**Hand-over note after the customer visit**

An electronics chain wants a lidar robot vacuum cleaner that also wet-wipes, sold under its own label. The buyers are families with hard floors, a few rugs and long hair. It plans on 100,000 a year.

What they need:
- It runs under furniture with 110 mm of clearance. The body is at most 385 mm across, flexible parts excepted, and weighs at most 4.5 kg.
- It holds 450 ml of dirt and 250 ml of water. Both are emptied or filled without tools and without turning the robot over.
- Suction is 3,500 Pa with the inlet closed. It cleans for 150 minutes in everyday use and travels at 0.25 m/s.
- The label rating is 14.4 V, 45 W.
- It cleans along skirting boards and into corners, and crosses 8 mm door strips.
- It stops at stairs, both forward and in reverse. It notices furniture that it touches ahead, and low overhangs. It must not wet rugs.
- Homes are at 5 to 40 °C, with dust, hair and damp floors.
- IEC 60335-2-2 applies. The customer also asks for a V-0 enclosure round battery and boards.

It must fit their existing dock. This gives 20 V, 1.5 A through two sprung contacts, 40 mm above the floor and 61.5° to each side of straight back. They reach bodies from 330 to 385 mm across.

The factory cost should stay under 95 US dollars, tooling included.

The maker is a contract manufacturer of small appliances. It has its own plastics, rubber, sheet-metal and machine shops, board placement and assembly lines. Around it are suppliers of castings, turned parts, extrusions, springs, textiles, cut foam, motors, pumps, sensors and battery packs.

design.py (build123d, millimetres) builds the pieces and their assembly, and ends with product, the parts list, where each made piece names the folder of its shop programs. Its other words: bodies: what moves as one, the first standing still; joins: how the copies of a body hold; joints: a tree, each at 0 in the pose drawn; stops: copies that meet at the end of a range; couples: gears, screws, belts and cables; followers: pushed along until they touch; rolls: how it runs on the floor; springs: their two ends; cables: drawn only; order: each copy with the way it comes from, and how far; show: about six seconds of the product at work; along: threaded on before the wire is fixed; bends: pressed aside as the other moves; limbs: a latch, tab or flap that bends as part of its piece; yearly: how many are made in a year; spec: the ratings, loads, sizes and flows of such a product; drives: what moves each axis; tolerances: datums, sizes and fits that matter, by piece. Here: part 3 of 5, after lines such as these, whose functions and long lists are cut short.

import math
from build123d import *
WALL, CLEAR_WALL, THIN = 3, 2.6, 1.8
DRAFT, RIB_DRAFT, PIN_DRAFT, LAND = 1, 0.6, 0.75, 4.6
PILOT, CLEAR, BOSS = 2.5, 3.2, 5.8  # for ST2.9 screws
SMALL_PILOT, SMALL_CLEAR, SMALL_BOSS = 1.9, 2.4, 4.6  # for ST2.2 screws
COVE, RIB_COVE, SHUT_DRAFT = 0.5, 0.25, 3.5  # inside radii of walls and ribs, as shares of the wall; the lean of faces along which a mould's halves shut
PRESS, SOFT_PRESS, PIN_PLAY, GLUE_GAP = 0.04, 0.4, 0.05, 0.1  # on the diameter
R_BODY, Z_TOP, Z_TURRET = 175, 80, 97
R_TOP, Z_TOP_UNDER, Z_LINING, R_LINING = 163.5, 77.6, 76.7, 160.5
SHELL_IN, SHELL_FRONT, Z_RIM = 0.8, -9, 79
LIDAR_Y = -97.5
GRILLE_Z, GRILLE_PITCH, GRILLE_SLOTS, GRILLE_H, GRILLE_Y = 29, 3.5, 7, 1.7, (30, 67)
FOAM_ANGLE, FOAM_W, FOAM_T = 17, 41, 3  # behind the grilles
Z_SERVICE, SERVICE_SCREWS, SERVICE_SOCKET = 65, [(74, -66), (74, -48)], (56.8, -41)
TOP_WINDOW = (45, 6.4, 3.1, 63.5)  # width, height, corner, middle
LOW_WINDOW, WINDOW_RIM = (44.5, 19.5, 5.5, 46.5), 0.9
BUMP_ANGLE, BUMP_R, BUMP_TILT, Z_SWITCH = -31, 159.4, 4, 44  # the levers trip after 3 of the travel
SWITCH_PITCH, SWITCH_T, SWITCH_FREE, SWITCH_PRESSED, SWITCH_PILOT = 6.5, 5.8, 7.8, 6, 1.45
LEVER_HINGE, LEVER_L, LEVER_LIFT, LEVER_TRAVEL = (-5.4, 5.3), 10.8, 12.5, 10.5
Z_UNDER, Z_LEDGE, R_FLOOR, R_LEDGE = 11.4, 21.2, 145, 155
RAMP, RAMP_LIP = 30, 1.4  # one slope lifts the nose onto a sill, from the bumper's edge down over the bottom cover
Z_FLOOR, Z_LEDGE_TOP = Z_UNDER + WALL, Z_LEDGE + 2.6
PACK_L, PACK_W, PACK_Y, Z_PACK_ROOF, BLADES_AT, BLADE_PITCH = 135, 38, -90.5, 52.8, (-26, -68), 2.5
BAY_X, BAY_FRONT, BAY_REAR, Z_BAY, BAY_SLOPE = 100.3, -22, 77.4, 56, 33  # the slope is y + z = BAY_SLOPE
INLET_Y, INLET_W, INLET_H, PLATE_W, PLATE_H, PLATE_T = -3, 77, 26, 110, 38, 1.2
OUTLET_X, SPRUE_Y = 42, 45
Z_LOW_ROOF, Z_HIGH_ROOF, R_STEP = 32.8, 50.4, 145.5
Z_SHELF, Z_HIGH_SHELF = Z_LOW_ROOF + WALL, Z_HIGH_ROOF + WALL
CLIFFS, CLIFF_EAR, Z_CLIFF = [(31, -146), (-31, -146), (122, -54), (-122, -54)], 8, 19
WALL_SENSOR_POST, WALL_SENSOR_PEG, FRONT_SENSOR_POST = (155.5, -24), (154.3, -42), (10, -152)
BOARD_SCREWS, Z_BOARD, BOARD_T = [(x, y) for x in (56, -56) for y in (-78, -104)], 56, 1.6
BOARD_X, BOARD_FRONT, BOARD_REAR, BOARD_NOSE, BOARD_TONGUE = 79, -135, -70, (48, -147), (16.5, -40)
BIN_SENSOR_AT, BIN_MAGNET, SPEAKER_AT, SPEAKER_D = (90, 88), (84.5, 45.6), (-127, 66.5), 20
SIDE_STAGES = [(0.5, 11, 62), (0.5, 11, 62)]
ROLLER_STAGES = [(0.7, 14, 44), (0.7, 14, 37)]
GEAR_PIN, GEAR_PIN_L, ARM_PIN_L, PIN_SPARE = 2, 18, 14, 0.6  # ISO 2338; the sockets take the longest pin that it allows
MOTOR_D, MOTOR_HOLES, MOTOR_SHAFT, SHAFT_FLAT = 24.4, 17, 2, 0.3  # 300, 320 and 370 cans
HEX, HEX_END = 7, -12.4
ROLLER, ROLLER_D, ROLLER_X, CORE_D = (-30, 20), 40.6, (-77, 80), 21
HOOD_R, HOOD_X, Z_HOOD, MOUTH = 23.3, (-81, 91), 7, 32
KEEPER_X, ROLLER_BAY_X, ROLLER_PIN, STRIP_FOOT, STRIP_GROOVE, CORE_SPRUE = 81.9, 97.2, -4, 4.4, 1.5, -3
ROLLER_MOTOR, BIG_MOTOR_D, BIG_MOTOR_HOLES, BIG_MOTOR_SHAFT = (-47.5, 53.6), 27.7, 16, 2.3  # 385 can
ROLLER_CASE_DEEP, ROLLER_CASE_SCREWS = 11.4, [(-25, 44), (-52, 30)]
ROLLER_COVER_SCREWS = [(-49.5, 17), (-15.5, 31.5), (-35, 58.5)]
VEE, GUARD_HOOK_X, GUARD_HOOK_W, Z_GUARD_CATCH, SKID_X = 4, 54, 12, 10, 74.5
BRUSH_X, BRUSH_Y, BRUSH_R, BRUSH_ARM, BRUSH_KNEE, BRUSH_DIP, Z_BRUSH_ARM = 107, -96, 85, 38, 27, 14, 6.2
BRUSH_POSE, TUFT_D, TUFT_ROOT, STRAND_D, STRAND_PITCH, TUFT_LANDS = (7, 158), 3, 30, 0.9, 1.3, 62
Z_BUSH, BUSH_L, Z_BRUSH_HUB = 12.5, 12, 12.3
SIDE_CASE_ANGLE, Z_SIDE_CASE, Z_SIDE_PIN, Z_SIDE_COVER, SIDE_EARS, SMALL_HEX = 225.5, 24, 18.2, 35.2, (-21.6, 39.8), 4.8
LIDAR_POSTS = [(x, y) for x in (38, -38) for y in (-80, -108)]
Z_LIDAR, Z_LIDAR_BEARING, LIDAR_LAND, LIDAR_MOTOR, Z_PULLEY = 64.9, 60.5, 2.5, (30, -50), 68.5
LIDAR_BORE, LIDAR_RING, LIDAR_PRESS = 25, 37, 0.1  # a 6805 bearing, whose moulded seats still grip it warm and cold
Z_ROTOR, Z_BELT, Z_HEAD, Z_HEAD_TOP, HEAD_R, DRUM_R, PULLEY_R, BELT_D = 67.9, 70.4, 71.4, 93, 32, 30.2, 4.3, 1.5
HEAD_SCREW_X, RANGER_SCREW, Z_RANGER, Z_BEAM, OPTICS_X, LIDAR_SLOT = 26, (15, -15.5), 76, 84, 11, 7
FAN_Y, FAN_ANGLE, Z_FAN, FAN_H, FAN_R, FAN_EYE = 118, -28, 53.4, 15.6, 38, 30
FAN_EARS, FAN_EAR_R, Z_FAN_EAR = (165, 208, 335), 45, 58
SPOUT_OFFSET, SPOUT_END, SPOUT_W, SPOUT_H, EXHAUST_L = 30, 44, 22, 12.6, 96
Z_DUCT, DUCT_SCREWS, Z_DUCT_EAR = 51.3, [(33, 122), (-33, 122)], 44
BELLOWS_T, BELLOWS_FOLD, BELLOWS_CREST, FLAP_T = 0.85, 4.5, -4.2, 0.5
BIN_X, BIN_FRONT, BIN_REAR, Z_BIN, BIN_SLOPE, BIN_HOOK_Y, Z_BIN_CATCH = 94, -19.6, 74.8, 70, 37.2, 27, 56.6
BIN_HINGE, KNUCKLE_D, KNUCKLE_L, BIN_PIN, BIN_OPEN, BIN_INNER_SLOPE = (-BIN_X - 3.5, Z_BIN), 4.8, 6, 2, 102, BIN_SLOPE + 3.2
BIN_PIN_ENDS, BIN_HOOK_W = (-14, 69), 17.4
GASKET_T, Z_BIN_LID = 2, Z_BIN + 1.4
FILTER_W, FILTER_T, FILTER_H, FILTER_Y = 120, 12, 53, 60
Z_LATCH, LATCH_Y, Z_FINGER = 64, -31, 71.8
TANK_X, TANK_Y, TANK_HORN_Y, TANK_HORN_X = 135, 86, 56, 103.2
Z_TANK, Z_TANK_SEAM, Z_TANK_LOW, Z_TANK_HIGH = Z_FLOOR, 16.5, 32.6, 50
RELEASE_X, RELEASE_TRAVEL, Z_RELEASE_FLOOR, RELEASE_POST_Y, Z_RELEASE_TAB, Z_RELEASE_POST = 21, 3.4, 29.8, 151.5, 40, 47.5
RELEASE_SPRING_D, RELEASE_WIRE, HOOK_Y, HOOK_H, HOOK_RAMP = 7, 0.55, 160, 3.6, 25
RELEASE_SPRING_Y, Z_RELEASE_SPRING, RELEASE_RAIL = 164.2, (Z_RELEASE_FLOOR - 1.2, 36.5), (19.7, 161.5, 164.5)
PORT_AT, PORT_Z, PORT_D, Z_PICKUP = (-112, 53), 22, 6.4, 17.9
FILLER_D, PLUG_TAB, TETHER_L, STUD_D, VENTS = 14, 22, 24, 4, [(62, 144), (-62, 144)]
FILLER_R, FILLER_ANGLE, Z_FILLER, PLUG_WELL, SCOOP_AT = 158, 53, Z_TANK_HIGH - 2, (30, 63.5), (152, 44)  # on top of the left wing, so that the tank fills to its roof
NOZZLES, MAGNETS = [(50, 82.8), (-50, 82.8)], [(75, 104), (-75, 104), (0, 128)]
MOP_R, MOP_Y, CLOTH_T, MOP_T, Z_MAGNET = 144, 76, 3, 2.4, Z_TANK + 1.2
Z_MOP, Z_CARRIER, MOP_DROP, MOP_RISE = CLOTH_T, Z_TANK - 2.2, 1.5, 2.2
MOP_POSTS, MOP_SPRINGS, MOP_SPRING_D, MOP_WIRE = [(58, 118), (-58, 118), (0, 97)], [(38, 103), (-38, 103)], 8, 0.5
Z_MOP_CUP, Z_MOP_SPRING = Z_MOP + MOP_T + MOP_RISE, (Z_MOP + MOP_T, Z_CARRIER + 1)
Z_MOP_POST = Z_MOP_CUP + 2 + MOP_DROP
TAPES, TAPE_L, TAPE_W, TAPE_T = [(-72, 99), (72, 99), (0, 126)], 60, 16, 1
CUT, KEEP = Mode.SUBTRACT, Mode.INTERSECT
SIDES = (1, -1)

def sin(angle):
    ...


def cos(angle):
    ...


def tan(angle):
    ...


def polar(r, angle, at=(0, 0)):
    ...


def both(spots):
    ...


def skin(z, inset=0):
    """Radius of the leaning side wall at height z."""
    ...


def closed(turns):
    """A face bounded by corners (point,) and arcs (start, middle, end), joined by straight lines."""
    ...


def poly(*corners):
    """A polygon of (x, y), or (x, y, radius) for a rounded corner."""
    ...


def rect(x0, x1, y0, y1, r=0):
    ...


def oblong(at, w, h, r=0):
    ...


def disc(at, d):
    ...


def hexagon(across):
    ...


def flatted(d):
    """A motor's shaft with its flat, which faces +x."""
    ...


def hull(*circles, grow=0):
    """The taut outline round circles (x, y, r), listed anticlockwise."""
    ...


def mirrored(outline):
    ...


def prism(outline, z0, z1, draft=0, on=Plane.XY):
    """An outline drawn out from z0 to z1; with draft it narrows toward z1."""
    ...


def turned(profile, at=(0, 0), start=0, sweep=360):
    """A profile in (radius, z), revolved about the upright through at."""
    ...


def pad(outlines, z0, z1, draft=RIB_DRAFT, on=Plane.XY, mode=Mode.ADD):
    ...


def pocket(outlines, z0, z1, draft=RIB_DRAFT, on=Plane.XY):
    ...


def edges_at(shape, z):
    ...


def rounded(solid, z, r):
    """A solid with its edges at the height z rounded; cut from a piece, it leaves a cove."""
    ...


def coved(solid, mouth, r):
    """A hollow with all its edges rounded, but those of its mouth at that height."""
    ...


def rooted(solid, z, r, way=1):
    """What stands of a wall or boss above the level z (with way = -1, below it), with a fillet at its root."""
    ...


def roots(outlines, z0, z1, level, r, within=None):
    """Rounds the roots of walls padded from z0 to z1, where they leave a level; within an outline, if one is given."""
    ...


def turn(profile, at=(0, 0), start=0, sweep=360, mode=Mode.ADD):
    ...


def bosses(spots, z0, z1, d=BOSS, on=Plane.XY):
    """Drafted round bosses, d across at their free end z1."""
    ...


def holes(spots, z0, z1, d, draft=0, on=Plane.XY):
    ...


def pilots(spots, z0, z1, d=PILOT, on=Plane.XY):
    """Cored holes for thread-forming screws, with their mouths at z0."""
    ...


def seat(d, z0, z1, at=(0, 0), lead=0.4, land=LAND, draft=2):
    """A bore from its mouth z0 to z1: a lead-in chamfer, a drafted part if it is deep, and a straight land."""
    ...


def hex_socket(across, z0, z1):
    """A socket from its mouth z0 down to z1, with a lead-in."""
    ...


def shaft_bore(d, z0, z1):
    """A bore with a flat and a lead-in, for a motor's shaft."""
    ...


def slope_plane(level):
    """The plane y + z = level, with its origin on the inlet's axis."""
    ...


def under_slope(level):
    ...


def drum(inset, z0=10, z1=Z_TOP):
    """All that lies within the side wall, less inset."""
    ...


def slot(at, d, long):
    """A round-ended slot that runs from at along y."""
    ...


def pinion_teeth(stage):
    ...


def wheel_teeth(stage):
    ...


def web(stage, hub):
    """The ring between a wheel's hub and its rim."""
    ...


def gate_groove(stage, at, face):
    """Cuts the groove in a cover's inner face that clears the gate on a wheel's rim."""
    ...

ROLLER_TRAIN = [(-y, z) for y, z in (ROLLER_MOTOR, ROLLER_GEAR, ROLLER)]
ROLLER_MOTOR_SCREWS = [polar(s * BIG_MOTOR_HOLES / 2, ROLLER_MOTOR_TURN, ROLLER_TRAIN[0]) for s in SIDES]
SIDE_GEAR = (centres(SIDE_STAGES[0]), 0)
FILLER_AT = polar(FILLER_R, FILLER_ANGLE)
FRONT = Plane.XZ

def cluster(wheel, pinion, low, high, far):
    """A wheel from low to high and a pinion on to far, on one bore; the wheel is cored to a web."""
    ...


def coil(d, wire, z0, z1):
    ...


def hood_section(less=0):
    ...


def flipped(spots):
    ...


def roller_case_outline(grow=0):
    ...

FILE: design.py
def make_roller_gearcase():
    motor, gear, output = ROLLER_TRAIN
    with BuildPart() as case:
        pad(roller_case_outline(), 0, ROLLER_CASE_DEEP)
        pad(hood_section().mirror(Plane.YZ), THIN, 0, 0)  # closes the housing's end
        add(rounded(prism(roller_case_outline(-1.6), ROLLER_CASE_DEEP, THIN, RIB_DRAFT), THIN, COVE * 1.6), mode=CUT)
        holes(flipped(ROLLER_CASE_SCREWS[:1]), THIN + 1, THIN, 5.7, DRAFT)  # a seat for the screw's head in the cove
        bosses(flipped(ROLLER_COVER_SCREWS), THIN, ROLLER_CASE_DEEP, 5.4)
        bosses([output], 0, -3.4, 19.4)
        seat(16 - PRESS, -3.4, 0.8, output)  # for a 688 bearing
        holes([output], 0.8, THIN, 13)
        holes([motor], 0, THIN, 10.1)
        holes([motor], THIN + 1, THIN - 0.4, 21.4)  # lets the motor's screws reach one diameter in
        holes(ROLLER_MOTOR_SCREWS, 0, THIN, 2.7)
        bosses([gear], 0, ROLLER_PIN - 1.2, 4.6)
        seat(GEAR_PIN + PIN_PLAY, THIN, ROLLER_PIN, gear, 0.3)
        holes(flipped(ROLLER_CASE_SCREWS), 0, THIN, CLEAR)
        pilots(flipped(ROLLER_COVER_SCREWS), ROLLER_CASE_DEEP, THIN, SMALL_PILOT)
    return case.part


def make_roller_gearcover():
    motor, gear, output = ROLLER_TRAIN
    with BuildPart() as cover:
        pad(roller_case_outline(), ROLLER_CASE_DEEP, ROLLER_CASE_DEEP + 1.6, 3)
        bosses([output], ROLLER_CASE_DEEP, 4, 3.1)  # spindle in the output gear
        spigot = roller_case_outline(-1.7) - roller_case_outline(-2.9) - [disc(at, 6) for at in flipped(ROLLER_COVER_SCREWS)] - rect(10, 70, gear[1] - 13, gear[1] + 13)
        pad([face for face in spigot.faces() if face.area > 4], ROLLER_CASE_DEEP, ROLLER_CASE_DEEP - 1.2, 0)
        bosses([gear], ROLLER_CASE_DEEP, ROLLER_PIN + GEAR_PIN_L + PIN_SPARE + 0.9, 4.6)
        seat(GEAR_PIN + PIN_PLAY, ROLLER_CASE_DEEP, ROLLER_PIN + GEAR_PIN_L + PIN_SPARE, gear, 0.3)
        bosses([motor], ROLLER_CASE_DEEP, ROLLER_CASE_DEEP + 2.2, 11)
        holes([motor], ROLLER_CASE_DEEP, ROLLER_CASE_DEEP + 0.7, 8, DRAFT)  # clears the motor's shaft and its pinion's gate
        holes(flipped(ROLLER_COVER_SCREWS), ROLLER_CASE_DEEP, ROLLER_CASE_DEEP + 2, SMALL_CLEAR)
        gate_groove(ROLLER_STAGES[0], gear, ROLLER_CASE_DEEP)
    return cover.part


def make_roller_pinion():
    with BuildPart() as pinion:
        pad(pinion_teeth(ROLLER_STAGES[0]), 0, 5, 0)
        shaft_bore(BIG_MOTOR_SHAFT, 0, 5)
    return pinion.part


def make_roller_gear():
    with BuildPart() as gear:
        cluster(*ROLLER_STAGES, 7.2, 11.1, 2.1)
    return gear.part


def make_roller_output_gear():
    with BuildPart() as gear:
        pad(wheel_teeth(ROLLER_STAGES[1]), 2.3, 6.7, 0)
        pocket(web(ROLLER_STAGES[1], 9), 6.7, 4.3, 0)
        turn(poly((0, 2.3), (5, 2.3), (5, 0.8), (4 + PRESS / 2, 0.8), (4 + PRESS / 2, -3.7), (3.7, -4.2), (0, -4.2)))
        pad(hexagon(HEX - 0.6), -4.2, -9.6)
        holes([(0, 0)], 6.7, -8, 3.6, RIB_DRAFT)
    return gear.part


def vee_band(thick, grow=0):
    """The V in which a strip runs along the roller."""
    x0, x1, half = ROLLER_X[0] + 11.5 - grow, ROLLER_X[1] - 5.5 + grow, thick / 2 + grow
    return poly((-VEE - half, x0), (-VEE + half, x0), (VEE + half, 0), (-VEE + half, x1), (-VEE - half, x1), (VEE - half, 0))


def strip_groove(angle):
    return prism(vee_band(STRIP_FOOT, GLUE_GAP / 2), 0, 2 * ROLLER_D, on=Plane.YZ).moved(Rot(0, 0, angle)) - prism(disc((0, 0), CORE_D - 2 * STRIP_GROOVE), -100, 100)


def make_roller_core():
    x0, x1, r, bore = ROLLER_X[0] + 0.4, ROLLER_X[1], CORE_D / 2, 8 - PRESS / 2
    with BuildPart() as core:
        turn(poly((2.6, x0), (6, x0), (6, x0 + 6), (r, x0 + 10.5), (r, x1), (8.4, x1), (bore, x1 - 0.4), (bore, x1 - 5), (7.3, x1 - 5), (6, x0 + 13), (2.6, x0 + 8)))
        pocket(hexagon(HEX - 0.4), x0, x0 + 6)
        bosses([(CORE_SPRUE, 0)], r - 1.6, r, 4.2, Plane.YZ)  # the sprue is cut off here
        add([strip_groove(angle) for angle in range(0, 360, 90)], mode=CUT)
    return core.part


def vee_strip(thick):
    """A strip that stands along +x, with its foot in a groove of the core."""
    tube = lambda d: prism(disc((0, 0), d), -100, 100)
    add(prism(vee_band(thick), 0, ROLLER_D, on=Plane.YZ) & tube(ROLLER_D))
    add(prism(vee_band(STRIP_FOOT), 0, ROLLER_D, on=Plane.YZ) & tube(CORE_D + 1.2))
    add(tube(CORE_D - 2 * STRIP_GROOVE), mode=CUT)


def make_roller_blade():
    with BuildPart() as blade:
        vee_strip(1.4)
    return blade.part


def make_bristle_strip():
    with BuildPart() as strip:
        vee_strip(2.6)
    return strip.part


def make_roller_end_cap():
    end, foot = HOOD_X[1] - ROLLER_X[1] - 0.8, Z_HOOD - ROLLER[1]
    with BuildPart() as cap:
        turn(poly((0, -5), (3.6, -5), (3.95, -4.4), (4 + PRESS / 2, -2.3), (4 + PRESS / 2, 0), (5, 0), (5, 0.6), (12, 0.6), (12, 2.1), (0, 2.1)))
        pad(rect(-6.8, 6.8, foot, 6.9), 2.1, end)
        pocket(rect(-5.2, 5.2, foot + 2.6, 5.3, 1), end, 2.1)
        holes([(0, 0)], 2.1, -3.4, 4.6, RIB_DRAFT)
    return cap.part


def make_inlet_plate():
    with BuildPart() as plate:
        pad(oblong((0, 0), PLATE_W, PLATE_H, 7), PLATE_T, 0, 3)
        pocket(oblong((0, 0), INLET_W - 2, INLET_H - 2, 5), 0, PLATE_T, 0)
    return plate.part


def inlet_ring(less):
    return oblong((0, 0), INLET_W - 2 * less, INLET_H - 2 * less, 6 - less)


def make_inlet_sleeve():
    """A soft bellows of one fold, which lets the roller's housing float. Its flanges are bonded under the plate and round the housing's port."""
    housing = lambda less: prism(hood_section(less), *HOOD_X, on=Plane.YZ).moved(slope_plane(BAY_SLOPE).location.inverse())
    top, low = BELLOWS_CREST + 0.5, BELLOWS_CREST - 0.5

    def fold(less, end):
        crest = inlet_ring(less - BELLOWS_FOLD)
        return prism(crest, low, top) + prism(crest, top, end, 43) + prism(crest, low, -10.4, 54)

    with BuildPart() as sleeve:
        add(fold(0, 0))
        add(fold(BELLOWS_T / cos(54), -BELLOWS_T - 0.05) - housing(-BELLOWS_T - 0.05), mode=CUT)
        pocket(inlet_ring(1), 0, -2, 0)
        pocket(inlet_ring(3.2), -5, -12, 0)
        add(housing(0.1), mode=CUT)
    return sleeve.part


def make_inlet_gasket():
    flange, lip = PLATE_T + 0.9, 1.3
    with BuildPart() as gasket:
        pad(inlet_ring(-0.8), PLATE_T, flange, 0)
        pad(inlet_ring(1), flange, flange + lip, -35)  # a lip that the bin presses down
        pocket(inlet_ring(2.2), PLATE_T, flange, 0)
        pocket(inlet_ring(2.2), flange, flange + lip, -35)
    return gasket.part


# ---- Side brushes
def side_outline(grow=0):
    return hull((0, 0, 18.2), (*SIDE_GEAR, 18.2), grow=grow)


def make_side_gearcase():
    ears, floor = [(u, 0) for u in SIDE_EARS], Z_SIDE_CASE + 1.6
    with BuildPart() as case:
        pad(side_outline(), Z_SIDE_COVER, Z_SIDE_CASE)
        pad(hull((*ears[0], 3.3), (*ears[1], 3.3)), Z_SIDE_COVER, Z_SIDE_CASE)
        add(rounded(prism(side_outline(-1.5), Z_SIDE_COVER, floor, RIB_DRAFT), floor, COVE * 1.5), mode=CUT)
        add(rooted(prism(disc((0, 0), 14), Z_SIDE_CASE, Z_BUSH, DRAFT), Z_SIDE_CASE, COVE * 1.5, -1))
        bosses([SIDE_GEAR], Z_SIDE_CASE, Z_SIDE_PIN - 1.2, 4.6)
        seat(10 - 2 * PRESS, Z_BUSH, Z_BUSH + BUSH_L, draft=RIB_DRAFT)  # for a 6 x 10 bush
        holes([(0, 0)], Z_BUSH + BUSH_L, floor, 6.6)
        seat(GEAR_PIN + PIN_PLAY, floor, Z_SIDE_PIN, SIDE_GEAR, 0.3)
        holes(ears, Z_SIDE_COVER, Z_SIDE_CASE, CLEAR + 0.4, DRAFT)
    return case.part


def make_side_gearcover():
    ears, top = [(u, 0) for u in SIDE_EARS], Z_SIDE_COVER + THIN
    with BuildPart() as cover:
        pad(side_outline() + hull((*ears[0], 3.3), (*ears[1], 3.3)), Z_SIDE_COVER, top, 0)
        pad(side_outline(-1.65) - side_outline(-2.8), Z_SIDE_COVER, Z_SIDE_COVER - 0.8, 0)  # spigot
        bosses([SIDE_GEAR], Z_SIDE_COVER, 34, 4.6)
        bosses([SIDE_GEAR], top, top + 0.8, 4.6)
        holes([(0, 0)], Z_SIDE_COVER, top, 6.1)
        holes([(0, s * MOTOR_HOLES / 2) for s in SIDES], Z_SIDE_COVER, top, 2.2)
        seat(GEAR_PIN + PIN_PLAY, 34, Z_SIDE_PIN + GEAR_PIN_L + PIN_SPARE, SIDE_GEAR, 0.3)
        holes(ears, Z_SIDE_COVER, top, CLEAR)
    return cover.part


def make_side_gear():
    with BuildPart() as gear:
        cluster(*SIDE_STAGES, 30.2, 33.7, 25.8)
    return gear.part


def make_side_output_gear():
    """Its journal runs in the bush on a straight land at each end, with room for the nylon to swell."""
    upper, lower, land = 2.93, 2.86, 2.9
    with BuildPart() as gear:
        pad(wheel_teeth(SIDE_STAGES[1]), 26.2, 29.4, 0)
        pocket(web(SIDE_STAGES[1], 9), 26.2, 27.6, 0)
        turn(poly((0, 26.2), (4.5, 26.2), (4.5, 25.6), (upper, 25.6), (upper, 25.6 - land), (lower, Z_BRUSH_HUB + land), (lower, Z_BRUSH_HUB), (0, Z_BRUSH_HUB)))
        pad(hexagon(SMALL_HEX), Z_BRUSH_HUB, 6.6)
        holes([(0, 0)], 29.4, 15.2, 3.3, DRAFT)
        pilots([(0, 0)], 6.6, 15.2, SMALL_PILOT)
    return gear.part


def arm_height(r):
    """The arms run level to their knees and then dip, so that the free tufts would end 8 below the floor."""
    return Z_BRUSH_ARM - max(0, r - BRUSH_KNEE) * tan(BRUSH_DIP)


def along_arm(r):
    """The plane across a brush arm at radius r."""
    return Plane((r, 0, arm_height(r)), x_dir=(0, 1, 0), z_dir=(cos(BRUSH_DIP), 0, -sin(BRUSH_DIP)))


def make_side_brush():
    sleeve, knee_at = BRUSH_ARM - TUFT_ROOT, (BRUSH_KNEE - TUFT_ROOT) / cos(BRUSH_DIP)
    level = Plane((0, 0, Z_BRUSH_ARM), x_dir=(0, 1, 0), z_dir=(1, 0, 0))
    arm = [turned(poly((0, 9), (2.4, 9), (1.8, BRUSH_KNEE + 0.5), (0, BRUSH_KNEE + 0.5))).moved(level.location),
           turned(poly((0, knee_at - 0.6), (2, knee_at - 0.6), (2.4, -1), (2.4, sleeve, 0.5), (TUFT_D / 2, sleeve), (TUFT_D / 2, 0), (0, 0))).moved(along_arm(TUFT_ROOT).location)]
    with BuildPart() as brush:
        turn(poly((SMALL_CLEAR / 2, 5), (2.6, 5), (2.7, 3), (5, 3, 3), (12, Z_BRUSH_ARM), (11.8, 9), (10, 9), (9, 6.4), (4.8, 6.4), (4.6, Z_BRUSH_HUB), (SMALL_CLEAR / 2, Z_BRUSH_HUB)))
        with PolarLocations(0, 3):
            add(arm)
        hex_socket(SMALL_HEX, Z_BRUSH_HUB, 6.6)
    return brush.part


def make_tuft():
    """As it lies on the floor, which bends it and spreads it."""
    plane, root = along_arm(TUFT_ROOT), BRUSH_ARM - TUFT_ROOT + 2
    with BuildPart() as tuft:
        pad(disc((0, 0), TUFT_D), 0, root, 0, plane)
        for k, start in enumerate([polar(0.98, a) for a in (180, 120, 240)] + [(0, 0)] + [polar(0.98, a) for a in (60, 300, 0)], -3):
            foot, floor = plane.from_local_coords((*start, root - 0.5)), STRAND_D / 2
            lands, tip = Vector(TUFT_LANDS, k * STRAND_D * 1.06, floor), Vector(BRUSH_R, k * STRAND_PITCH, floor)
            bend = Edge.make_bezier(foot, foot + plane.z_dir * 4, lands - (tip - lands) * 0.55, lands)
            add(Solid.sweep(disc((0, 0), STRAND_D).moved(Plane(foot, z_dir=plane.z_dir).location), Wire([bend, Edge.make_line(lands, tip)])))
    return tuft.part


# ---- Lidar
def make_lidar_base():
    top, centre, floor = Z_LIDAR + THIN, (0, LIDAR_Y), Z_LIDAR_BEARING - 0.5
    with BuildPart() as base:
        pad([disc(centre, 47), hull((*centre, 14), (*LIDAR_MOTOR, 13))] + [hull((*centre, 10), (*at, 4)) for at in LIDAR_POSTS], Z_LIDAR, top, 0)
        add(rooted(prism(disc(centre, 41), Z_LIDAR, floor - 1.6, DRAFT), Z_LIDAR, COVE * THIN, -1))
        bosses([centre], top, Z_LIDAR_BEARING + 7, 40.8)
        seat(LIDAR_RING - LIDAR_PRESS, Z_LIDAR_BEARING + 7, Z_LIDAR_BEARING, centre, land=LIDAR_LAND)  # for a 6805 bearing
        holes([centre], Z_LIDAR_BEARING, floor, 34)
        pocket(slot(centre, LIDAR_SLOT, -22), floor - 1.6, Z_LIDAR_BEARING, 0)  # the coil's lead goes through with its plug, and out over the board
        holes(LIDAR_POSTS, Z_LIDAR, top, CLEAR)
        holes([LIDAR_MOTOR], Z_LIDAR, top, 6.1)
        holes([(LIDAR_MOTOR[0] + s * MOTOR_HOLES / 2, LIDAR_MOTOR[1]) for s in SIDES], Z_LIDAR, top, 2.2)
    return base.part


def make_lidar_rotor():
    spigot, top = (LIDAR_BORE + LIDAR_PRESS) / 2, Z_ROTOR + 1.6
    with BuildPart() as rotor:
        turn(poly((10.7, Z_LIDAR_BEARING + 0.4), (spigot - 0.55, Z_LIDAR_BEARING + 0.4), (spigot - 0.15, Z_LIDAR_BEARING + 0.8), (spigot, Z_LIDAR_BEARING + 7 - LIDAR_LAND),
            (spigot, Z_LIDAR_BEARING + 7), (14, Z_LIDAR_BEARING + 7), (14, Z_ROTOR, 0.3),
                  (HEAD_R + 1, Z_ROTOR), (HEAD_R + 1, top), (DRUM_R, top, BELT_D / 2), (DRUM_R, Z_HEAD), (DRUM_R - 1.6, Z_HEAD), (DRUM_R - 1.6, top, COVE * 1.6), (10.4, top)))
        bosses(both([RANGER_SCREW]), top, Z_RANGER, SMALL_BOSS)
        bosses(both([(HEAD_SCREW_X, 0)]), top, Z_HEAD, 7)
        pilots(both([RANGER_SCREW]), Z_RANGER, top, SMALL_PILOT)
        holes(both([(HEAD_SCREW_X, 0)]), Z_ROTOR, top + 0.4, SMALL_BOSS)
        holes(both([(HEAD_SCREW_X, 0)]), Z_ROTOR, Z_HEAD, SMALL_CLEAR)
    return rotor.part


def make_lidar_hood():
    with BuildPart() as hood:
        turn(poly((0, Z_HEAD_TOP), (HEAD_R - 0.4, Z_HEAD_TOP, 2), (HEAD_R, Z_HEAD), (HEAD_R - 2, Z_HEAD), (HEAD_R - 2.3, Z_HEAD_TOP - 1.6, COVE * 1.6), (0, Z_HEAD_TOP - 1.6)))
        bosses(both([(HEAD_SCREW_X, 0)]), Z_HEAD_TOP - 1.6, Z_HEAD, SMALL_BOSS - 0.2)
        pilots(both([(HEAD_SCREW_X, 0)]), Z_HEAD, Z_HEAD + 9, SMALL_PILOT)
        pocket([oblong((OPTICS_X, Z_BEAM), 12, 7.4, 3), oblong((-OPTICS_X, Z_BEAM), 8, 7.4, 3)], -20, -HEAD_R - 1, 0, FRONT)
    return hood.part


def make_lidar_pulley():
    low = Z_PULLEY
    with BuildPart() as pulley:
        turn(poly((0, low), (PULLEY_R + 1.4, low), (PULLEY_R + 1.4, low + 0.8), (PULLEY_R, Z_BELT - 0.7), (PULLEY_R, Z_BELT + 0.7),
            (PULLEY_R + 1.4, 2 * Z_BELT - low - 0.8), (PULLEY_R + 1.4, 2 * Z_BELT - low), (0, 2 * Z_BELT - low)))
        shaft_bore(MOTOR_SHAFT, low, 2 * Z_BELT - low)
    return pulley.part


# ---- Bin and air path
def bin_outline(less=0):
    return rect(-BIN_X + less, BIN_X - less, BIN_FRONT + less, BIN_REAR - less, 5 - less)


def bin_body(less, slope):
    """The bin's outside, or with less = its wall its room."""
    return coved(prism(bin_outline(less), Z_BIN, Z_FLOOR + less, RIB_DRAFT) - under_slope(slope), Z_BIN, (1 + COVE) * CLEAR_WALL - less)


def bin_outlet():
    return rect(-OUTLET_X + 3, OUTLET_X - 3, Z_SHELF + 2, Z_DUCT - 2, 2)


def knuckles(inset):
    """Where the two lugs of the bin's hinge lie along y, or with inset those of its lid."""
    (front, rear), long = BIN_PIN_ENDS, KNUCKLE_L
    return [(front + inset, front + inset + long), (rear - inset - long, rear - inset)]


def make_bin():
    floor, half = Z_FLOOR + CLEAR_WALL, FILTER_W / 2
    guides = [rect(s * (BIN_X - 1), s * (BAY_X - 0.15), y - 1, y + 1) for s in SIDES for y in (4, 50)]  # ribs that run in the bay
    guides += mirrored(rect(71, 73, BIN_REAR - 1, BAY_REAR - 0.15)) + mirrored(rect(29, 31, BAY_FRONT - 0.15, BIN_FRONT + 1))
    lug = disc(BIN_HINGE, KNUCKLE_D) + poly(BIN_HINGE, polar(KNUCKLE_D / 2, 235, BIN_HINGE), (-BIN_X + 1, Z_BIN - 6), (-BIN_X + 1, Z_BIN))
    with BuildPart() as tub:
        add(bin_body(0, BIN_SLOPE))
        pad(oblong((BIN_X, BIN_HOOK_Y), 1.8, 18), Z_BIN, Z_BIN_CATCH)  # catch of the lid
        pad(guides[:-2], Z_BIN, Z_SHELF + 5)
        pad(guides[-2:], Z_BIN, Z_BAY + 1)
        for y0, y1 in knuckles(0):
            add([prism(lug, -y0 + 1, -y1 - 1, on=FRONT) & prism(rect(-BAY_X, -80, y0, y1), Z_BIN, z, RIB_DRAFT) for z in (Z_BAY, Z_TOP)])
            pocket(disc(BIN_HINGE, BIN_PIN + PIN_PLAY), -y0, -y1, 0, FRONT)
        add(bin_body(CLEAR_WALL, BIN_INNER_SLOPE), mode=CUT)
        pad(mirrored(rect(half + 0.1, half + 2.4, FILTER_Y - 8.4, BIN_REAR - 1)), floor, Z_BIN, 0.5)  # the filter's chamber
        pad([rect(s * (half - 3), s * (half + 1.8), *span) for s in SIDES for span in ((FILTER_Y - 8.3, FILTER_Y - 6.1), (FILTER_Y + 6.1, FILTER_Y + 8.3))], floor,
            Z_BIN, 0.5)
        upright = tub.edges().filter_by(lambda edge: edge.length > 25 and abs(edge.tangent_at().Z) > 0.9 and edge.is_interior)
        fillet(upright - upright.filter_by_position(Axis.Y, FILTER_Y - 7, FILTER_Y + 7), RIB_COVE * CLEAR_WALL)  # all roots, but for the filter's slot
        pocket(oblong((0, INLET_Y + 2.4), INLET_W - 5, 13, 3), 20, 55, 0)
        pocket(bin_outlet(), -BIN_REAR + 3, -BIN_REAR - 1, 0, FRONT)
        pocket(disc(BIN_MAGNET, 8 + GLUE_GAP), -BIN_REAR + 1.4, -BIN_REAR - 1, 0, FRONT)  # for the magnet that the bin sensor feels
    return tub.part


def make_inlet_flap():
    """Bonded along its upper edge, it lies shut on the inlet until the air lifts it."""
    with BuildPart() as flap:
        pad(rect(-INLET_W / 2, INLET_W / 2, -18, 10, 2), 0, FLAP_T, 0)
    return flap.part


def along_hook(x0, x1, low):
    """A stretch of the width of the bin lid's hook, which tapers from the lid's top down to low."""
    return prism(rect(x0, x1, BIN_HOOK_Y - BIN_HOOK_W / 2, BIN_HOOK_Y + BIN_HOOK_W / 2), Z_BIN_LID + CLEAR_WALL, low, SHUT_DRAFT)


def bin_lid_window():
    """Over the hook of the bin's lid, for the steel that forms its barb."""
    return along_hook(BIN_X - 1.2, BIN_X + 2.5, Z_BIN_CATCH - 0.05)


def make_bin_lid():
    under, top, x, catch, edge = Z_BIN_LID, Z_BIN_LID + CLEAR_WALL, BIN_X + 1, Z_BIN_CATCH - 0.05, BIN_FRONT - 1.2
    hook = poly((x + 0.25, top), (x + 1.7, top), (x + 1.9, catch - 2), (x + 3.4, catch - 3.2), (x + 3.4, catch - 4.7), (x + 0.6, catch - 3.4), (x - 0.95, catch - 0.5), (x - 0.95, catch),
        (x + 0.05, catch))  # a thumb pulls its lip outward
    lug = disc(BIN_HINGE, KNUCKLE_D) + poly(BIN_HINGE, polar(KNUCKLE_D / 2 - 0.02, -5, BIN_HINGE), (-BIN_X - 1, under), (-BIN_X - 1, top), polar(KNUCKLE_D / 2, 125, BIN_HINGE))
    lug += poly(BIN_HINGE, polar(KNUCKLE_D / 2 - 0.02, 185, BIN_HINGE), polar(3.9, 233, BIN_HINGE), polar(KNUCKLE_D / 2 - 0.02, 285, BIN_HINGE))  # its heel stops the open lid
    finger_wells = lambda less: mirrored(rect(6 + less, 32 - less, 8 + less, 40 - less, 6 - less))
    with BuildPart() as lid:
        pad([bin_outline(-1.2), rect(BIN_X - 2, x + 1.7, BIN_HOOK_Y - 13, BIN_HOOK_Y + 13, 1)], under, top, 0)
        pad(bin_outline(CLEAR_WALL + 0.3) - bin_outline(CLEAR_WALL + 1.7) - rect(-70, 70, FILTER_Y - 12, 90), under, Z_BIN - 2, 0)
        pad([rect(8 - BIN_X, BIN_X - 8, y - 0.8, y + 0.8) for y in (BIN_FRONT + 9, FILTER_Y - 15)], under, under - 8)  # carry the hook's pull along the gasket
        add([rooted(rounded(prism(o, under, under - 14, 2), under - 14, 3), under, COVE * 2, -1) for o in finger_wells(0)])
        add([rounded(prism(o, top, under - 12, 2), under - 12, COVE * 2) for o in finger_wells(2)], mode=CUT)
        pocket(poly((edge, under), (edge + 0.8, under), (edge, under + 0.8 / tan(HOOK_RAMP))), -14, 14, 0, Plane.YZ)  # lead-in for the bin's latch
        add(bin_lid_window(), mode=CUT)
        add(prism(hook, -90, 90, on=FRONT) & along_hook(0, 110, 50))
        for y0, y1 in knuckles(KNUCKLE_L + 0.3):
            add([prism(lug, -y0 + 1, -y1 - 1, on=FRONT) & prism(rect(-BAY_X, -80, y0, y1), under, z, RIB_DRAFT) for z in (Z_BAY, Z_TOP)])
            pocket(disc(BIN_HINGE, BIN_PIN + 0.25), -y0, -y1, 0, FRONT)
    return lid.part


def make_bin_gasket():
    """Seals the lid on the bin's rim, and on the filter and its chamber."""
    with BuildPart() as gasket:
        over_filter = rect(-FILTER_W / 2 - 3, FILTER_W / 2 + 3, FILTER_Y - 2, 90) - rect(-FILTER_W / 2 + 1, FILTER_W / 2 - 1, FILTER_Y + 2, 90)
        pad(bin_outline(-0.2) - (bin_outline(CLEAR_WALL + 0.1) - over_filter), 0, GASKET_T, 0)
    return gasket.part

def make_bin_latch():
    edge, lid, top = BIN_FRONT - 1.2, Z_BIN_LID + CLEAR_WALL, Z_LINING - 0.2
    with BuildPart() as latch:
        section = poly((LATCH_Y - 4.6, Z_LATCH), (edge - 0.3, Z_LATCH), (edge - 0.2, lid - 0.2), (edge + 0.8, lid + 0.8), (edge + 0.8, lid + 1.1),
            (edge - 0.2, top), (edge - 1.05, top), (edge - 1.2, Z_LATCH + 1.6), (LATCH_Y - 4.6, Z_LATCH + 1.6))
        add(prism(section, -15, 15, on=Plane.YZ) & prism(rect(-12.6, 12.6, -50, 0), Z_LATCH, Z_TOP, RIB_DRAFT))
        pad(oblong((0, LATCH_Y), 24.8, 2, 0.5), Z_LATCH + 1, Z_LATCH + 7)
        bosses([(0, LATCH_Y)], Z_LATCH + 1, Z_LATCH + 7, SMALL_BOSS)
        pilots([(0, LATCH_Y)], Z_LATCH, Z_LATCH + 5.6, SMALL_PILOT)
    return latch.part


def make_outlet_seal():
    with BuildPart() as seal:
        pad(oblong((0, 0), 2 * OUTLET_X + 6, 23, 3) - oblong((0, 0), 2 * OUTLET_X - 6, 12.6, 2), 0, 4, 0)
    return seal.part


def duct_outline(less=0):
    x, front = OUTLET_X - less, BAY_REAR - 0.15 - 2 * less
    return hull((-x, front, 0), (x, front, 0), (x, 84, 0), (0, FAN_Y, 22 - less), (-x, 84, 0))


def duct_room():
    return rounded(prism(duct_outline(THIN), Z_SHELF, Z_DUCT - THIN, DRAFT), Z_DUCT - THIN, COVE * THIN)


def duct_ears():
    return [hull((*at, 4), (at[0] / 3, FAN_Y, 6)) for at in DUCT_SCREWS]


def make_fan_duct():
    ears = Z_DUCT_EAR
    with BuildPart() as duct:
        pad(duct_outline(), Z_SHELF, Z_DUCT, DRAFT)
        flange = rect(-OUTLET_X + 0.3, OUTLET_X - 0.3, BAY_REAR + 0.15, BAY_REAR + 2.2)
        pad(flange, Z_DUCT, Z_BAY)
        roots(flange, Z_DUCT, Z_BAY, Z_DUCT, COVE * THIN, rect(-OUTLET_X + 1, OUTLET_X - 1, BAY_REAR + 1, BAY_REAR + 4))
        pad(duct_ears(), ears, ears + 2, 0)
        pad([ear & duct_outline(-0.5) for ear in duct_ears()], ears, Z_SHELF)
        add(duct_room(), mode=CUT)
        holes([(0, FAN_Y)], Z_DUCT - THIN, Z_DUCT, FAN_EYE)
        holes(DUCT_SCREWS, ears, ears + 2, CLEAR)
    return duct.part


def make_fan_seal():
    with BuildPart() as seal:
        pad(disc((0, 0), FAN_EYE + 11) - disc((0, 0), FAN_EYE), 0, 3, 0)
    return seal.part


def make_exhaust_duct():
    with BuildPart() as duct:
        pad(oblong((0, 0), SPOUT_W + 2.8, SPOUT_H + 2.8, 3.4), 0, EXHAUST_L, 0)
        pocket(oblong((0, 0), SPOUT_W - 0.7, SPOUT_H - 0.7, 1.7), 0, EXHAUST_L, 0)  # stretched over the blower's spout
    return duct.part


def make_exhaust_foam():
    with BuildPart() as foam:
        pad(oblong((0, 0), FOAM_W, (GRILLE_SLOTS - 1) * GRILLE_PITCH + GRILLE_H + 0.3, 1), 0, FOAM_T, 0)
    return foam.part


def make_battery_pad():
    with BuildPart() as foam:
        pad(oblong((0, 0), 30, 26, 2), 0, 2, 0)
    return foam.part


# ---- Tank and mop
def tank_plan(less=0):
    x, horn, r = TANK_X - less, TANK_HORN_X + less, 5 - less
    return poly((-x, TANK_HORN_Y + less, r), (-horn, TANK_HORN_Y + less, r), (-horn, TANK_Y + less), (horn, TANK_Y + less), (horn, TANK_HORN_Y + less, r),
        (x, TANK_HORN_Y + less, r), (x, 190), (-x, 190))


def tank_body(less):
    """The tank's outside, or with less = its wall the water's room."""
    low, high, step = Z_TANK_LOW - less, Z_TANK_HIGH - less, R_STEP + 0.8 + less
    section = poly((0, Z_TANK_SEAM), (skin(Z_TANK_SEAM, SHELL_IN + 0.3 + less), Z_TANK_SEAM), (skin(high, SHELL_IN + 0.3 + less), high), (step + 0.4, high),
        (step, low, COVE * CLEAR_WALL + less), (0, low))
    body = turned(section, start=-90) & prism(tank_plan(less), Z_TANK_SEAM, Z_TANK_HIGH, RIB_DRAFT)
    body -= prism(rect(-150, 150, 40, TANK_Y + 1 + less), Z_TANK_HIGH, low, RIB_DRAFT)
    body -= prism(rect(-RELEASE_X - 0.6 - less, RELEASE_X + 0.6 + less, R_STEP - 2 - less, 190), Z_TANK_HIGH, Z_RELEASE_FLOOR - less, RIB_DRAFT)
    (start, end), lip, floor = PLUG_WELL, skin(Z_TANK_HIGH, SHELL_IN + 0.3 + THIN) + less, Z_FILLER - less  # the plug's well, behind a lip of the outer wall
    well_section = poly((R_STEP, floor), (lip, floor, RIB_COVE * THIN), (lip + 0.1, Z_TANK_HIGH + 1), (R_STEP, Z_TANK_HIGH + 1))
    return body - turned(well_section, start=start, sweep=end - start + math.degrees(less / FILLER_R))


def finger_scoop(less):
    """Under the plug's tab, or with less = the tank's wall what it takes of the water's room."""
    floor = Z_FILLER - 5 - less
    return rounded(prism(disc(polar(*SCOOP_AT), 20 + 2 * less), Z_FILLER, floor, 10), floor, COVE * CLEAR_WALL + less)


def water_room():
    """The tank's inside, with coved roofs and corners."""
    room = tank_body(CLEAR_WALL)
    roofs = edges_at(room, Z_TANK_HIGH - CLEAR_WALL) + edges_at(room, Z_TANK_LOW - CLEAR_WALL).filter_by_position(Axis.Y, 0, TANK_Y + 3)
    roofs += edges_at(room, Z_FILLER - CLEAR_WALL).filter_by(lambda edge: not edge.is_interior)
    under_release = edges_at(room, Z_RELEASE_FLOOR - CLEAR_WALL).sort_by(Axis.Y)[-1:]
    corners = room.edges().filter_by(lambda edge: edge.length < 25 and edge.center().Z > Z_TANK_LOW and edge.tangent_at().Z ** 2 > 0.9)
    return room.fillet(COVE * CLEAR_WALL, roofs + under_release + corners) - finger_scoop(CLEAR_WALL)


def pickup_wall():
    """Shuts off the corner behind the port down to just above the floor, so that the pump draws the tank empty."""
    corner = lambda grow, past: rect(PORT_AT[0] - 6 - grow, past - TANK_HORN_X, TANK_HORN_Y - past, TANK_HORN_Y + 12 + grow, 1 + grow)
    return prism(corner(THIN, 2), Z_TANK_LOW, Z_PICKUP, RIB_DRAFT) - prism(corner(0, 4), Z_PICKUP, Z_TANK_LOW, RIB_DRAFT)


def release_rails(grow=0):
    """Upright ribs that guide the release beside the finger."""
    x, y0, y1 = RELEASE_RAIL
    return mirrored(rect(x - grow, RELEASE_X + 2, y0 - grow, y1 + grow))


def make_tank_top():
    with BuildPart() as tank:
        add(tank_body(0) - finger_scoop(0))
        add(water_room() - pickup_wall(), mode=CUT)
        bosses([(0, RELEASE_POST_Y)], Z_RELEASE_FLOOR, Z_RELEASE_POST, SMALL_BOSS)
        pilots([(0, RELEASE_POST_Y)], Z_RELEASE_POST, Z_RELEASE_POST - 12, SMALL_PILOT)
        pad(release_rails(), Z_RELEASE_FLOOR, Z_TANK_HIGH - 0.3)
        holes([(0, RELEASE_SPRING_Y)], Z_RELEASE_FLOOR, Z_RELEASE_SPRING[0], RELEASE_SPRING_D + 0.5)
        holes([FILLER_AT], Z_FILLER - 4, Z_FILLER, FILLER_D)
        holes([polar(TETHER_L, FILLER_ANGLE + 90, FILLER_AT)], Z_FILLER - 4, Z_FILLER, STUD_D)
        holes(VENTS, Z_TANK_HIGH, Z_TANK_HIGH - 4, 2)
        holes(VENTS, Z_TANK_HIGH, Z_TANK_HIGH - 0.4, 9)
        pocket(disc((PORT_AT[0], PORT_Z), PORT_D), -TANK_HORN_Y + 1, -TANK_HORN_Y - 4, 0, FRONT)
    return tank.part


def make_tank_base():
    edge = lambda less: tank_plan(less) & disc((0, 0), 2 * skin(Z_TANK_SEAM, SHELL_IN + 0.3 + less))
    with BuildPart() as base:
        pad(edge(0), Z_TANK_SEAM, Z_TANK, 8)
        pad(edge(CLEAR_WALL + 0.15) - edge(CLEAR_WALL + 1.4), Z_TANK_SEAM, Z_TANK_SEAM + 1.2, 0)  # tongue of the weld
        bosses(MAGNETS, Z_TANK_SEAM, Z_MAGNET + 4.6, 13.6)
        holes(MAGNETS, Z_TANK, Z_MAGNET, 11.6, 5)  # sockets that take the mop's drag
        holes(MAGNETS, Z_MAGNET, Z_MAGNET + 3, 8 + GLUE_GAP)
        bosses(MOP_POSTS, Z_TANK_SEAM, Z_TANK_SEAM + 1.5, 10)
        holes(MOP_POSTS, Z_TANK, Z_TANK + 1.6, 7, 5)  # room for the screws of the mop's posts
    return base.part


def make_tank_release():
    low, high, tab, back = Z_RELEASE_FLOOR + RELEASE_TRAVEL, Z_TANK_HIGH - 0.3, Z_RELEASE_TAB, HOOK_Y - 2.4
    hook = poly((RELEASE_POST_Y, tab), (HOOK_Y - 1, tab), (HOOK_Y - 1, high), (HOOK_Y, high), (HOOK_Y, high + HOOK_H), (HOOK_Y - 0.5, high + HOOK_H),
        (RELEASE_POST_Y, high + HOOK_H - (HOOK_Y - 0.5 - RELEASE_POST_Y) * tan(HOOK_RAMP)))
    with BuildPart() as release:
        add(prism(rect(-RELEASE_X, RELEASE_X, back, 190), low, high, RIB_DRAFT) & drum(SHELL_IN + 0.3))
        pad(rect(-7, 7, R_STEP + 1, back + 1, 1), tab, tab + 2, 0)
        pad(rect(-7, 7, back - 0.4, back + 1), tab, low)
        bosses([(0, RELEASE_POST_Y)], tab, Z_RELEASE_POST, 8)  # a sleeve on the tank's post
        add([prism(hook, -8, 8, on=Plane.YZ) & prism(rib, tab, Z_HIGH_SHELF, RIB_DRAFT) for rib in mirrored(rect(3.3, 5.9, R_STEP, 170))])  # two hooks
        pocket(rect(-RELEASE_X + 2.8, RELEASE_X - 2.8, HOOK_Y + 0.1, 190, 2), high, 38.5)  # the finger's scoop
        add(prism(rect(-RELEASE_X + 3.4, RELEASE_X - 3.4, back + 2, 190), low, Z_RELEASE_SPRING[1], RIB_DRAFT) & drum(SHELL_IN + 2.3), mode=CUT)
        bosses([(0, RELEASE_SPRING_Y)], Z_RELEASE_SPRING[1], Z_RELEASE_SPRING[1] - 2, RELEASE_SPRING_D - 1.6)  # centres the spring under the finger
        pocket(release_rails(0.12), low, high)
        holes([(0, RELEASE_POST_Y)], tab, Z_RELEASE_POST, SMALL_BOSS + 0.65, DRAFT)
    return release.part


def make_release_spring():
    with BuildPart() as spring:
        coil(RELEASE_SPRING_D, RELEASE_WIRE, 0, Z_RELEASE_SPRING[1] - Z_RELEASE_SPRING[0])
    return spring.part


def make_filler_plug():
    """A tab peels it out, and a strap with a stud keeps it on the tank."""
    r, stud = FILLER_D / 2 + 0.2, STUD_D / 2 + 0.2
    bead = lambda r: [(r, 0), (r, -2.7), (r + 0.3, -3.1), (r + 0.3, -3.5), (r - 0.7, -4.6)]
    with BuildPart() as plug:
        pad([hull((0, 0, 9.5), (PLUG_TAB - 5, 0, 6)), disc((-TETHER_L, 0), 8)], 0, THIN, 3)
        pad(rect(-TETHER_L, 0, -2, 2), 0, 1, 0)
        turn(poly(*bead(r), (r - 1.7, -4.6), (r - 1.8, 0)))
        turn(poly((0, 0), *bead(stud), (0, -4.6)), (-TETHER_L, 0))
    return plug.part


def mop_outline():
    y = math.sqrt(MOP_R**2 - 118**2)
    return closed([((-118, MOP_Y),), ((118, MOP_Y),), ((118, y), (0, MOP_R), (-118, y))])


def mop_ski():
    """The holder's front edge, turned up for sills."""
    toe = MOP_Y - 5.2 / tan(RAMP)
    return poly((MOP_Y + 1, Z_MOP), (MOP_Y + 1, Z_MOP + MOP_T), (toe + 2.4, Z_MOP + 6), (toe, Z_MOP + 6), (toe, Z_MOP + 5.2), (MOP_Y, Z_MOP))


def make_mop_holder():
    """It floats under the carrier on three posts."""
    top = Z_MOP + MOP_T
    with BuildPart() as holder:
        pad(mop_outline(), Z_MOP, top, 5)
        add(prism(mop_ski(), -120, 120, on=Plane.YZ) & prism(rect(-117.6, 117.6, 0, 90), Z_MOP, Z_UNDER, RIB_DRAFT))
        pad([rect(x - 0.7, x + 0.7, TANK_Y + 3, math.sqrt(MOP_R**2 - x**2) - 4) for x in (-98, -22, 22, 98)], top, Z_CARRIER - MOP_RISE - 0.4)
        bosses(MOP_POSTS, top, Z_MOP_POST, SMALL_BOSS)
        pilots(MOP_POSTS, Z_MOP_POST, top - 1, SMALL_PILOT)
        bosses(MOP_SPRINGS, top, top + 2, MOP_SPRING_D - 1.6)
        pocket([oblong(at, TAPE_L + 0.6, TAPE_W + 0.6) for at in TAPES], Z_MOP, Z_MOP + TAPE_T, 0)
        holes(NOZZLES, Z_MOP, top, 8)
    return holder.part


def make_mop_carrier():
    """Magnets hold it under the tank, and its springs press the mop on the floor."""
    top, (left, right, rear), (left_post, right_post, front_post) = Z_CARRIER + 2, MAGNETS, MOP_POSTS
    with BuildPart() as carrier:
        pad(hull(*[(*at, 8) for at in (right, front_post, left, left_post, rear, right_post)]), Z_CARRIER, top, 0)
        bosses(MAGNETS, top, Z_MAGNET, 11)
        bosses(MAGNETS, Z_CARRIER, Z_MAGNET - 4.4, 11)
        holes(MAGNETS, Z_MAGNET, Z_MAGNET - 3, 8 + GLUE_GAP)
        bosses(MOP_POSTS, Z_CARRIER, Z_MOP_CUP, 10.4)
        holes(MOP_POSTS, top, Z_MOP_CUP + 2, 7.2, DRAFT)
        holes(MOP_POSTS, Z_MOP_CUP, Z_MOP_CUP + 2, SMALL_BOSS + 0.5)
        holes(MOP_SPRINGS, Z_CARRIER, Z_MOP_SPRING[1], MOP_SPRING_D + 0.5)
    return carrier.part


def make_mop_spring():
    with BuildPart() as spring:
        coil(MOP_SPRING_D, MOP_WIRE, 0, Z_MOP_SPRING[1] - Z_MOP_SPRING[0])
    return spring.part


def make_mop_cloth():
    with BuildPart() as cloth:
        pad(mop_outline(), 0, CLOTH_T, 0)
    return cloth.part


# ---- Boards
def board_corners():
    (nose, tip), (tongue, end) = BOARD_NOSE, BOARD_TONGUE
    left = [(nose - 3, tip), (nose, tip + 3), (nose, BOARD_FRONT - 2), (nose + 2, BOARD_FRONT), (BOARD_X - 12, BOARD_FRONT), (BOARD_X, BOARD_FRONT + 12), (BOARD_X, BOARD_REAR),
        (tongue + 1, BOARD_REAR), (tongue, BOARD_REAR + 1), (tongue, end)]
    return left + [(-x, y) for x, y in reversed(left)]


def make_main_board():
    with BuildPart() as board:
        pad(poly(*board_corners()), 0, BOARD_T, 0)
        holes(BOARD_SCREWS, 0, BOARD_T, SMALL_CLEAR)
        holes(LIDAR_POSTS, 0, BOARD_T, BOSS + 1.2)
    return board.part


def service_corners():
    return [(53, -73), (79, -73), (79, -27), (53, -27)]


def make_service_board():
    with BuildPart() as board:
        pad(poly(*service_corners()), 0, BOARD_T, 0)
        holes(SERVICE_SCREWS, 0, BOARD_T, SMALL_CLEAR)
    return board.part


# ---- Bought parts
def screw(d, length, head, high):
    """A pan-head screw with a cross recess."""
    with BuildPart() as part:
        turn(poly((0, high), (head / 2, high, high / 2), (head / 2, 0), (d / 2, 0), (d / 2, 0.8 * d - length), (0.1 * d, -length), (0, -length)))
        pocket([oblong((0, 0), head / 2, d / 5), oblong((0, 0), d / 5, head / 2)], high, high / 2, 0)
    return part.part


def make_screw(length):
    return screw(2.9, length, 5.5, 2.4)


def make_small_screw(length):
    return screw(2.2, length, 4.2, 1.8)


def make_switch_screw():
    return screw(1.8, 10, 3.4, 1.5)


def make_motor_screw(d, length, head):
    with BuildPart() as part:
        turn(poly((0, 0.8 * d), (head / 2, 0.8 * d, 0.4 * d), (head / 2, 0), (d / 2, 0), (d / 2, 0.3 - length), (d / 2 - 0.3, -length), (0, -length)))
    return part.part


def make_cover_screw():
    with BuildPart() as part:
        turn(poly((0, 0), (2.75, 0), (1.45, -1.3), (1.45, -7.2), (0.3, -9.5), (0, -9.5)))
        pocket([oblong((0, 0), 3, 0.6), oblong((0, 0), 0.6, 3)], 0, -1, 0)
    return part.part


def make_ring(bore, outside, high):
    with BuildPart() as ring:
        turn(rect(bore / 2, outside / 2, 0, high))
    return ring.part


def make_bearing(bore, outside, wide):
    """Inner and outer ring of a shielded ball bearing."""
    middle = bore + (outside - bore) * 0.32
    return make_ring(bore, middle, wide), make_ring(middle + 0.1, outside, wide)


def make_pin(d, length):
    with BuildPart() as pin:
        Cylinder(d / 2, length, align=(Align.CENTER, Align.CENTER, Align.MIN))
        chamfer(pin.edges().filter_by(GeomType.CIRCLE), d / 10)
    return pin.part


def make_hook_tape():
    with BuildPart() as tape:
        pad(oblong((0, 0), TAPE_L, TAPE_W), 0, TAPE_T, 0)
    return tape.part


def make_disc(d, high):
    with BuildPart() as part:
        Cylinder(d / 2, high, align=(Align.CENTER, Align.CENTER, Align.MIN))
    return part.part


def make_motor(length, d=MOTOR_D, spacing=MOTOR_HOLES, thread=2, collar=(6, 1.2), shaft=MOTOR_SHAFT, encoder=False):
    """A brushed motor's can, with its front on z = 0."""
    with BuildPart() as motor:
        turn(poly((0, collar[1]), (collar[0] / 2, collar[1]), (collar[0] / 2, 0), (d / 2, 0, 0.9), (d / 2, 2.5 - length), (d / 2 - 0.5, 2.5 - length),
            (d / 2 - 0.5, -length), (0, -length)))
        pad([oblong((s * d / 3, 0), 0.5, 2.4) for s in SIDES], -length, -length - 2.2, 0)
        if encoder:
            pad(disc((0, 0), d - 1), -length - 1, -length - 2, 0)
            pad([oblong(polar(8.6, a), 3, 3) for a in (45, 135)], -length - 2, -length - 3.4, 0)  # Hall sensors
        holes([(0, 0)], 3, -length - 3 if encoder else 3 - length, shaft + 0.06)
        holes([(s * spacing / 2, 0) for s in SIDES], 0, -thread - 1, thread)
    return motor.part


def make_rotor(length, out, shoulder, shaft=MOTOR_SHAFT, encoder=False):
    """A motor's shaft, which has a flat from shoulder to its end."""
    with BuildPart() as rotor:
        turn(poly((0, out), (shaft / 2 - 0.2, out), (shaft / 2, out - 0.2), (shaft / 2, -length - 3 if encoder else 3.1 - length), (0, -length - 3 if encoder else 3.1 - length)))
        pocket(disc((0, 0), 2 * shaft) - flatted(shaft + 0.02), shoulder, out, 0)
        if encoder:
            pad(disc((0, 0), 12), -length - 2.4, -length - 4.4, 0)  # magnet disc
    return rotor.part


def make_blower_housing():
    centre, spout = polar(3.5, 140), Plane((0, SPOUT_OFFSET, FAN_H / 2), x_dir=(0, 1, 0), z_dir=(1, 0, 0))
    ears = [polar(FAN_EAR_R, a - FAN_ANGLE) for a in FAN_EARS]
    ear = Z_FAN_EAR - Z_FAN
    with BuildPart() as housing:
        turn(poly((0, 0), (FAN_R, 0, 4), (FAN_R, FAN_H, 4), (0, FAN_H)), centre)
        pad(oblong((0, 0), SPOUT_W, SPOUT_H, 2), 0, SPOUT_END, 0, spout)
        pad([hull((*at, 4), (at[0] / 2, at[1] / 2, 7)) for at in ears], ear, ear + 2, 0)
        pad(poly(*[(*polar(26, a), 5) for a in (0, 120, 240)]), FAN_H, FAN_H + 1.2, 0)  # motor plate and driver
        pad(disc((0, 0), 9), FAN_H, FAN_H + 3.4, 0)
        turn(poly((0, 1.3), (FAN_R - 1.3, 1.3, 2.7), (FAN_R - 1.3, FAN_H - 1.3, 2.7), (0, FAN_H - 1.3)), centre, mode=CUT)
        pocket(oblong((0, 0), SPOUT_W - 2.4, SPOUT_H - 2.6, 1), 2, SPOUT_END, 0, spout)
        pad(disc((0, 0), 18), FAN_H - 1, 7.5, 0)  # stator
        holes([(0, 0)], 0, 2, FAN_EYE)
        holes([(0, 0)], 7, FAN_H + 2, 3.06)
        holes(ears, ear, ear + 2, CLEAR)
    return housing.part


def make_impeller():
    vane = poly(polar(13.5, 0), polar(22, 24), polar(30, 52), polar(30, 54.5), polar(22, 27), polar(13.5, 4))
    with BuildPart() as impeller:
        turn(poly((0, 5), (11.6, 6), (11.6, 12), (30, 12), (30, 13.2), (9.5, 13.2), (9.5, 7.2), (1.5, 7.2), (1.5, FAN_H + 1.8), (0, FAN_H + 1.8)))
        with PolarLocations(0, 9):
            pad(vane, 3, 12, 0)
        turn(rect(FAN_EYE / 2, 30, 2, 3))
    return impeller.part


def blades(x, y):
    return [oblong((x + k * BLADE_PITCH, y), 0.6, 3) for k in (-1, 0, 1)]


def make_battery():
    x, y, top = BLADES_AT[0], BLADES_AT[1] - PACK_Y, (PACK_W - 1) / 2
    with BuildPart() as pack:
        pad(oblong((0, 0), PACK_W, 2 * top, 8.5), -PACK_L / 2, PACK_L / 2, 0, Plane.YZ)
        pad(rect(x - 5.5, x + 5.5, PACK_W / 2 - 8, y + 2.4), top - 12, top, 0)  # its socket, behind the cells
        pocket(blades(x, y), top, top - 6, 0)
    return pack.part


def make_battery_connector():
    """Three blades that the pack is pushed onto."""
    with BuildPart() as connector:
        pad(oblong((0, 0), 11.8, 5, 1), 0, -WALL, 0)
        pad(oblong((0, 0), 16, 5, 1), -WALL, -WALL - 1.2, 0)
        pad(blades(0, 0), -WALL - 1.2, -WALL - 6.4, 0)
    return connector.part


def make_filter():
    with BuildPart() as cassette:
        pad(oblong((0, 0), FILTER_W, FILTER_H), -FILTER_T / 2, FILTER_T / 2, 0)
        for s in SIDES:
            pocket([oblong((x, 0), 2.6, FILTER_H - 8) for x in range(-52 + s, 54, 4)], s * FILTER_T / 2, s * 2, 0)  # pleats
    return cassette.part


def make_switch():
    """A subminiature microswitch, lying on its side; its lever faces +y."""
    with BuildPart() as switch:
        pad(rect(-6.4, 6.4, -1.5, 5, 0.4), 0, SWITCH_T, 0)
        pad([rect(x - 0.25, x + 0.25, -5, -1.5) for x in (-5.08, 0, 5.08)], 2.3, 3.5, 0)
        holes([LEVER_HINGE], 1.2, 4.6, 1.3)
        holes([(s * SWITCH_PITCH / 2, 0) for s in SIDES], 0, SWITCH_T, 2)
    return switch.part


def make_switch_lever():
    with BuildPart() as lever:
        pad([disc(LEVER_HINGE, 1.2), rect(0, LEVER_L, -0.15, 0.15).moved(Pos(*LEVER_HINGE) * Rot(0, 0, LEVER_LIFT))], 1.3, 4.5, 0)
    return lever.part


def make_cliff_sensor():
    with BuildPart() as sensor:
        pad(oblong((0, 0), 16, 8, 1), Z_UNDER + 0.3, Z_CLIFF + 1.4, 0)
        pad(hull((0, CLIFF_EAR, 2.6), (0, 0, 3.6)), Z_CLIFF, Z_CLIFF + 1.4, 0)
        holes([(4, 0), (-4, 0)], Z_UNDER, Z_UNDER + 1.5, 4.6)
        holes([(0, CLIFF_EAR)], Z_CLIFF, Z_CLIFF + 2, SMALL_CLEAR)
    return sensor.part


def make_wall_sensor():
    with BuildPart() as sensor:
        pad(oblong((0, -16.5), 4.8, 17, 0.8), -3, 5, 0)
        pad(rect(-2.4, 2.4, -10, 3, 1), 0, 2, 0)
        holes([(0, 0)], 0, 2, CLEAR)
        holes([(0, -math.dist(WALL_SENSOR_POST, WALL_SENSOR_PEG))], -3, 0.5, 2)
    return sensor.part


def make_front_sensor():
    x, y = FRONT_SENSOR_POST
    with BuildPart() as sensor:
        pad(rect(-16, 16, y - 8.4, y - 3.6, 1), Z_SWITCH - 2, 67, 0)
        pad(rect(-14, 14, y - 5, y + 3.2, 1), Z_SWITCH, Z_SWITCH + 2, 0)
        holes([(k * 10, w[3]) for k in (-1, 0, 1) for w in (TOP_WINDOW, LOW_WINDOW)], 8.4 - y, 7 - y, 5, on=FRONT)
        holes(both([(x, y)]), Z_SWITCH, Z_SWITCH + 2, CLEAR)
    return sensor.part


def make_bin_sensor():
    with BuildPart() as sensor:
        pad(rect(-8, 3.4, -7, 3.4, 1), 0, 1.6, 0)
        pad(rect(-7.5, -3.5, -7, -5), 1.6, 6, 0)
        holes([(0, 0)], 0, 2, SMALL_CLEAR)
    return sensor.part


def make_can(d, high):
    with BuildPart() as can:
        turn(poly((0, 0), (d / 2, 0, 0.4), (d / 2, high), (d / 2 - 1.5, high), (d / 4, high - 0.8), (0, high - 0.8)))
    return can.part
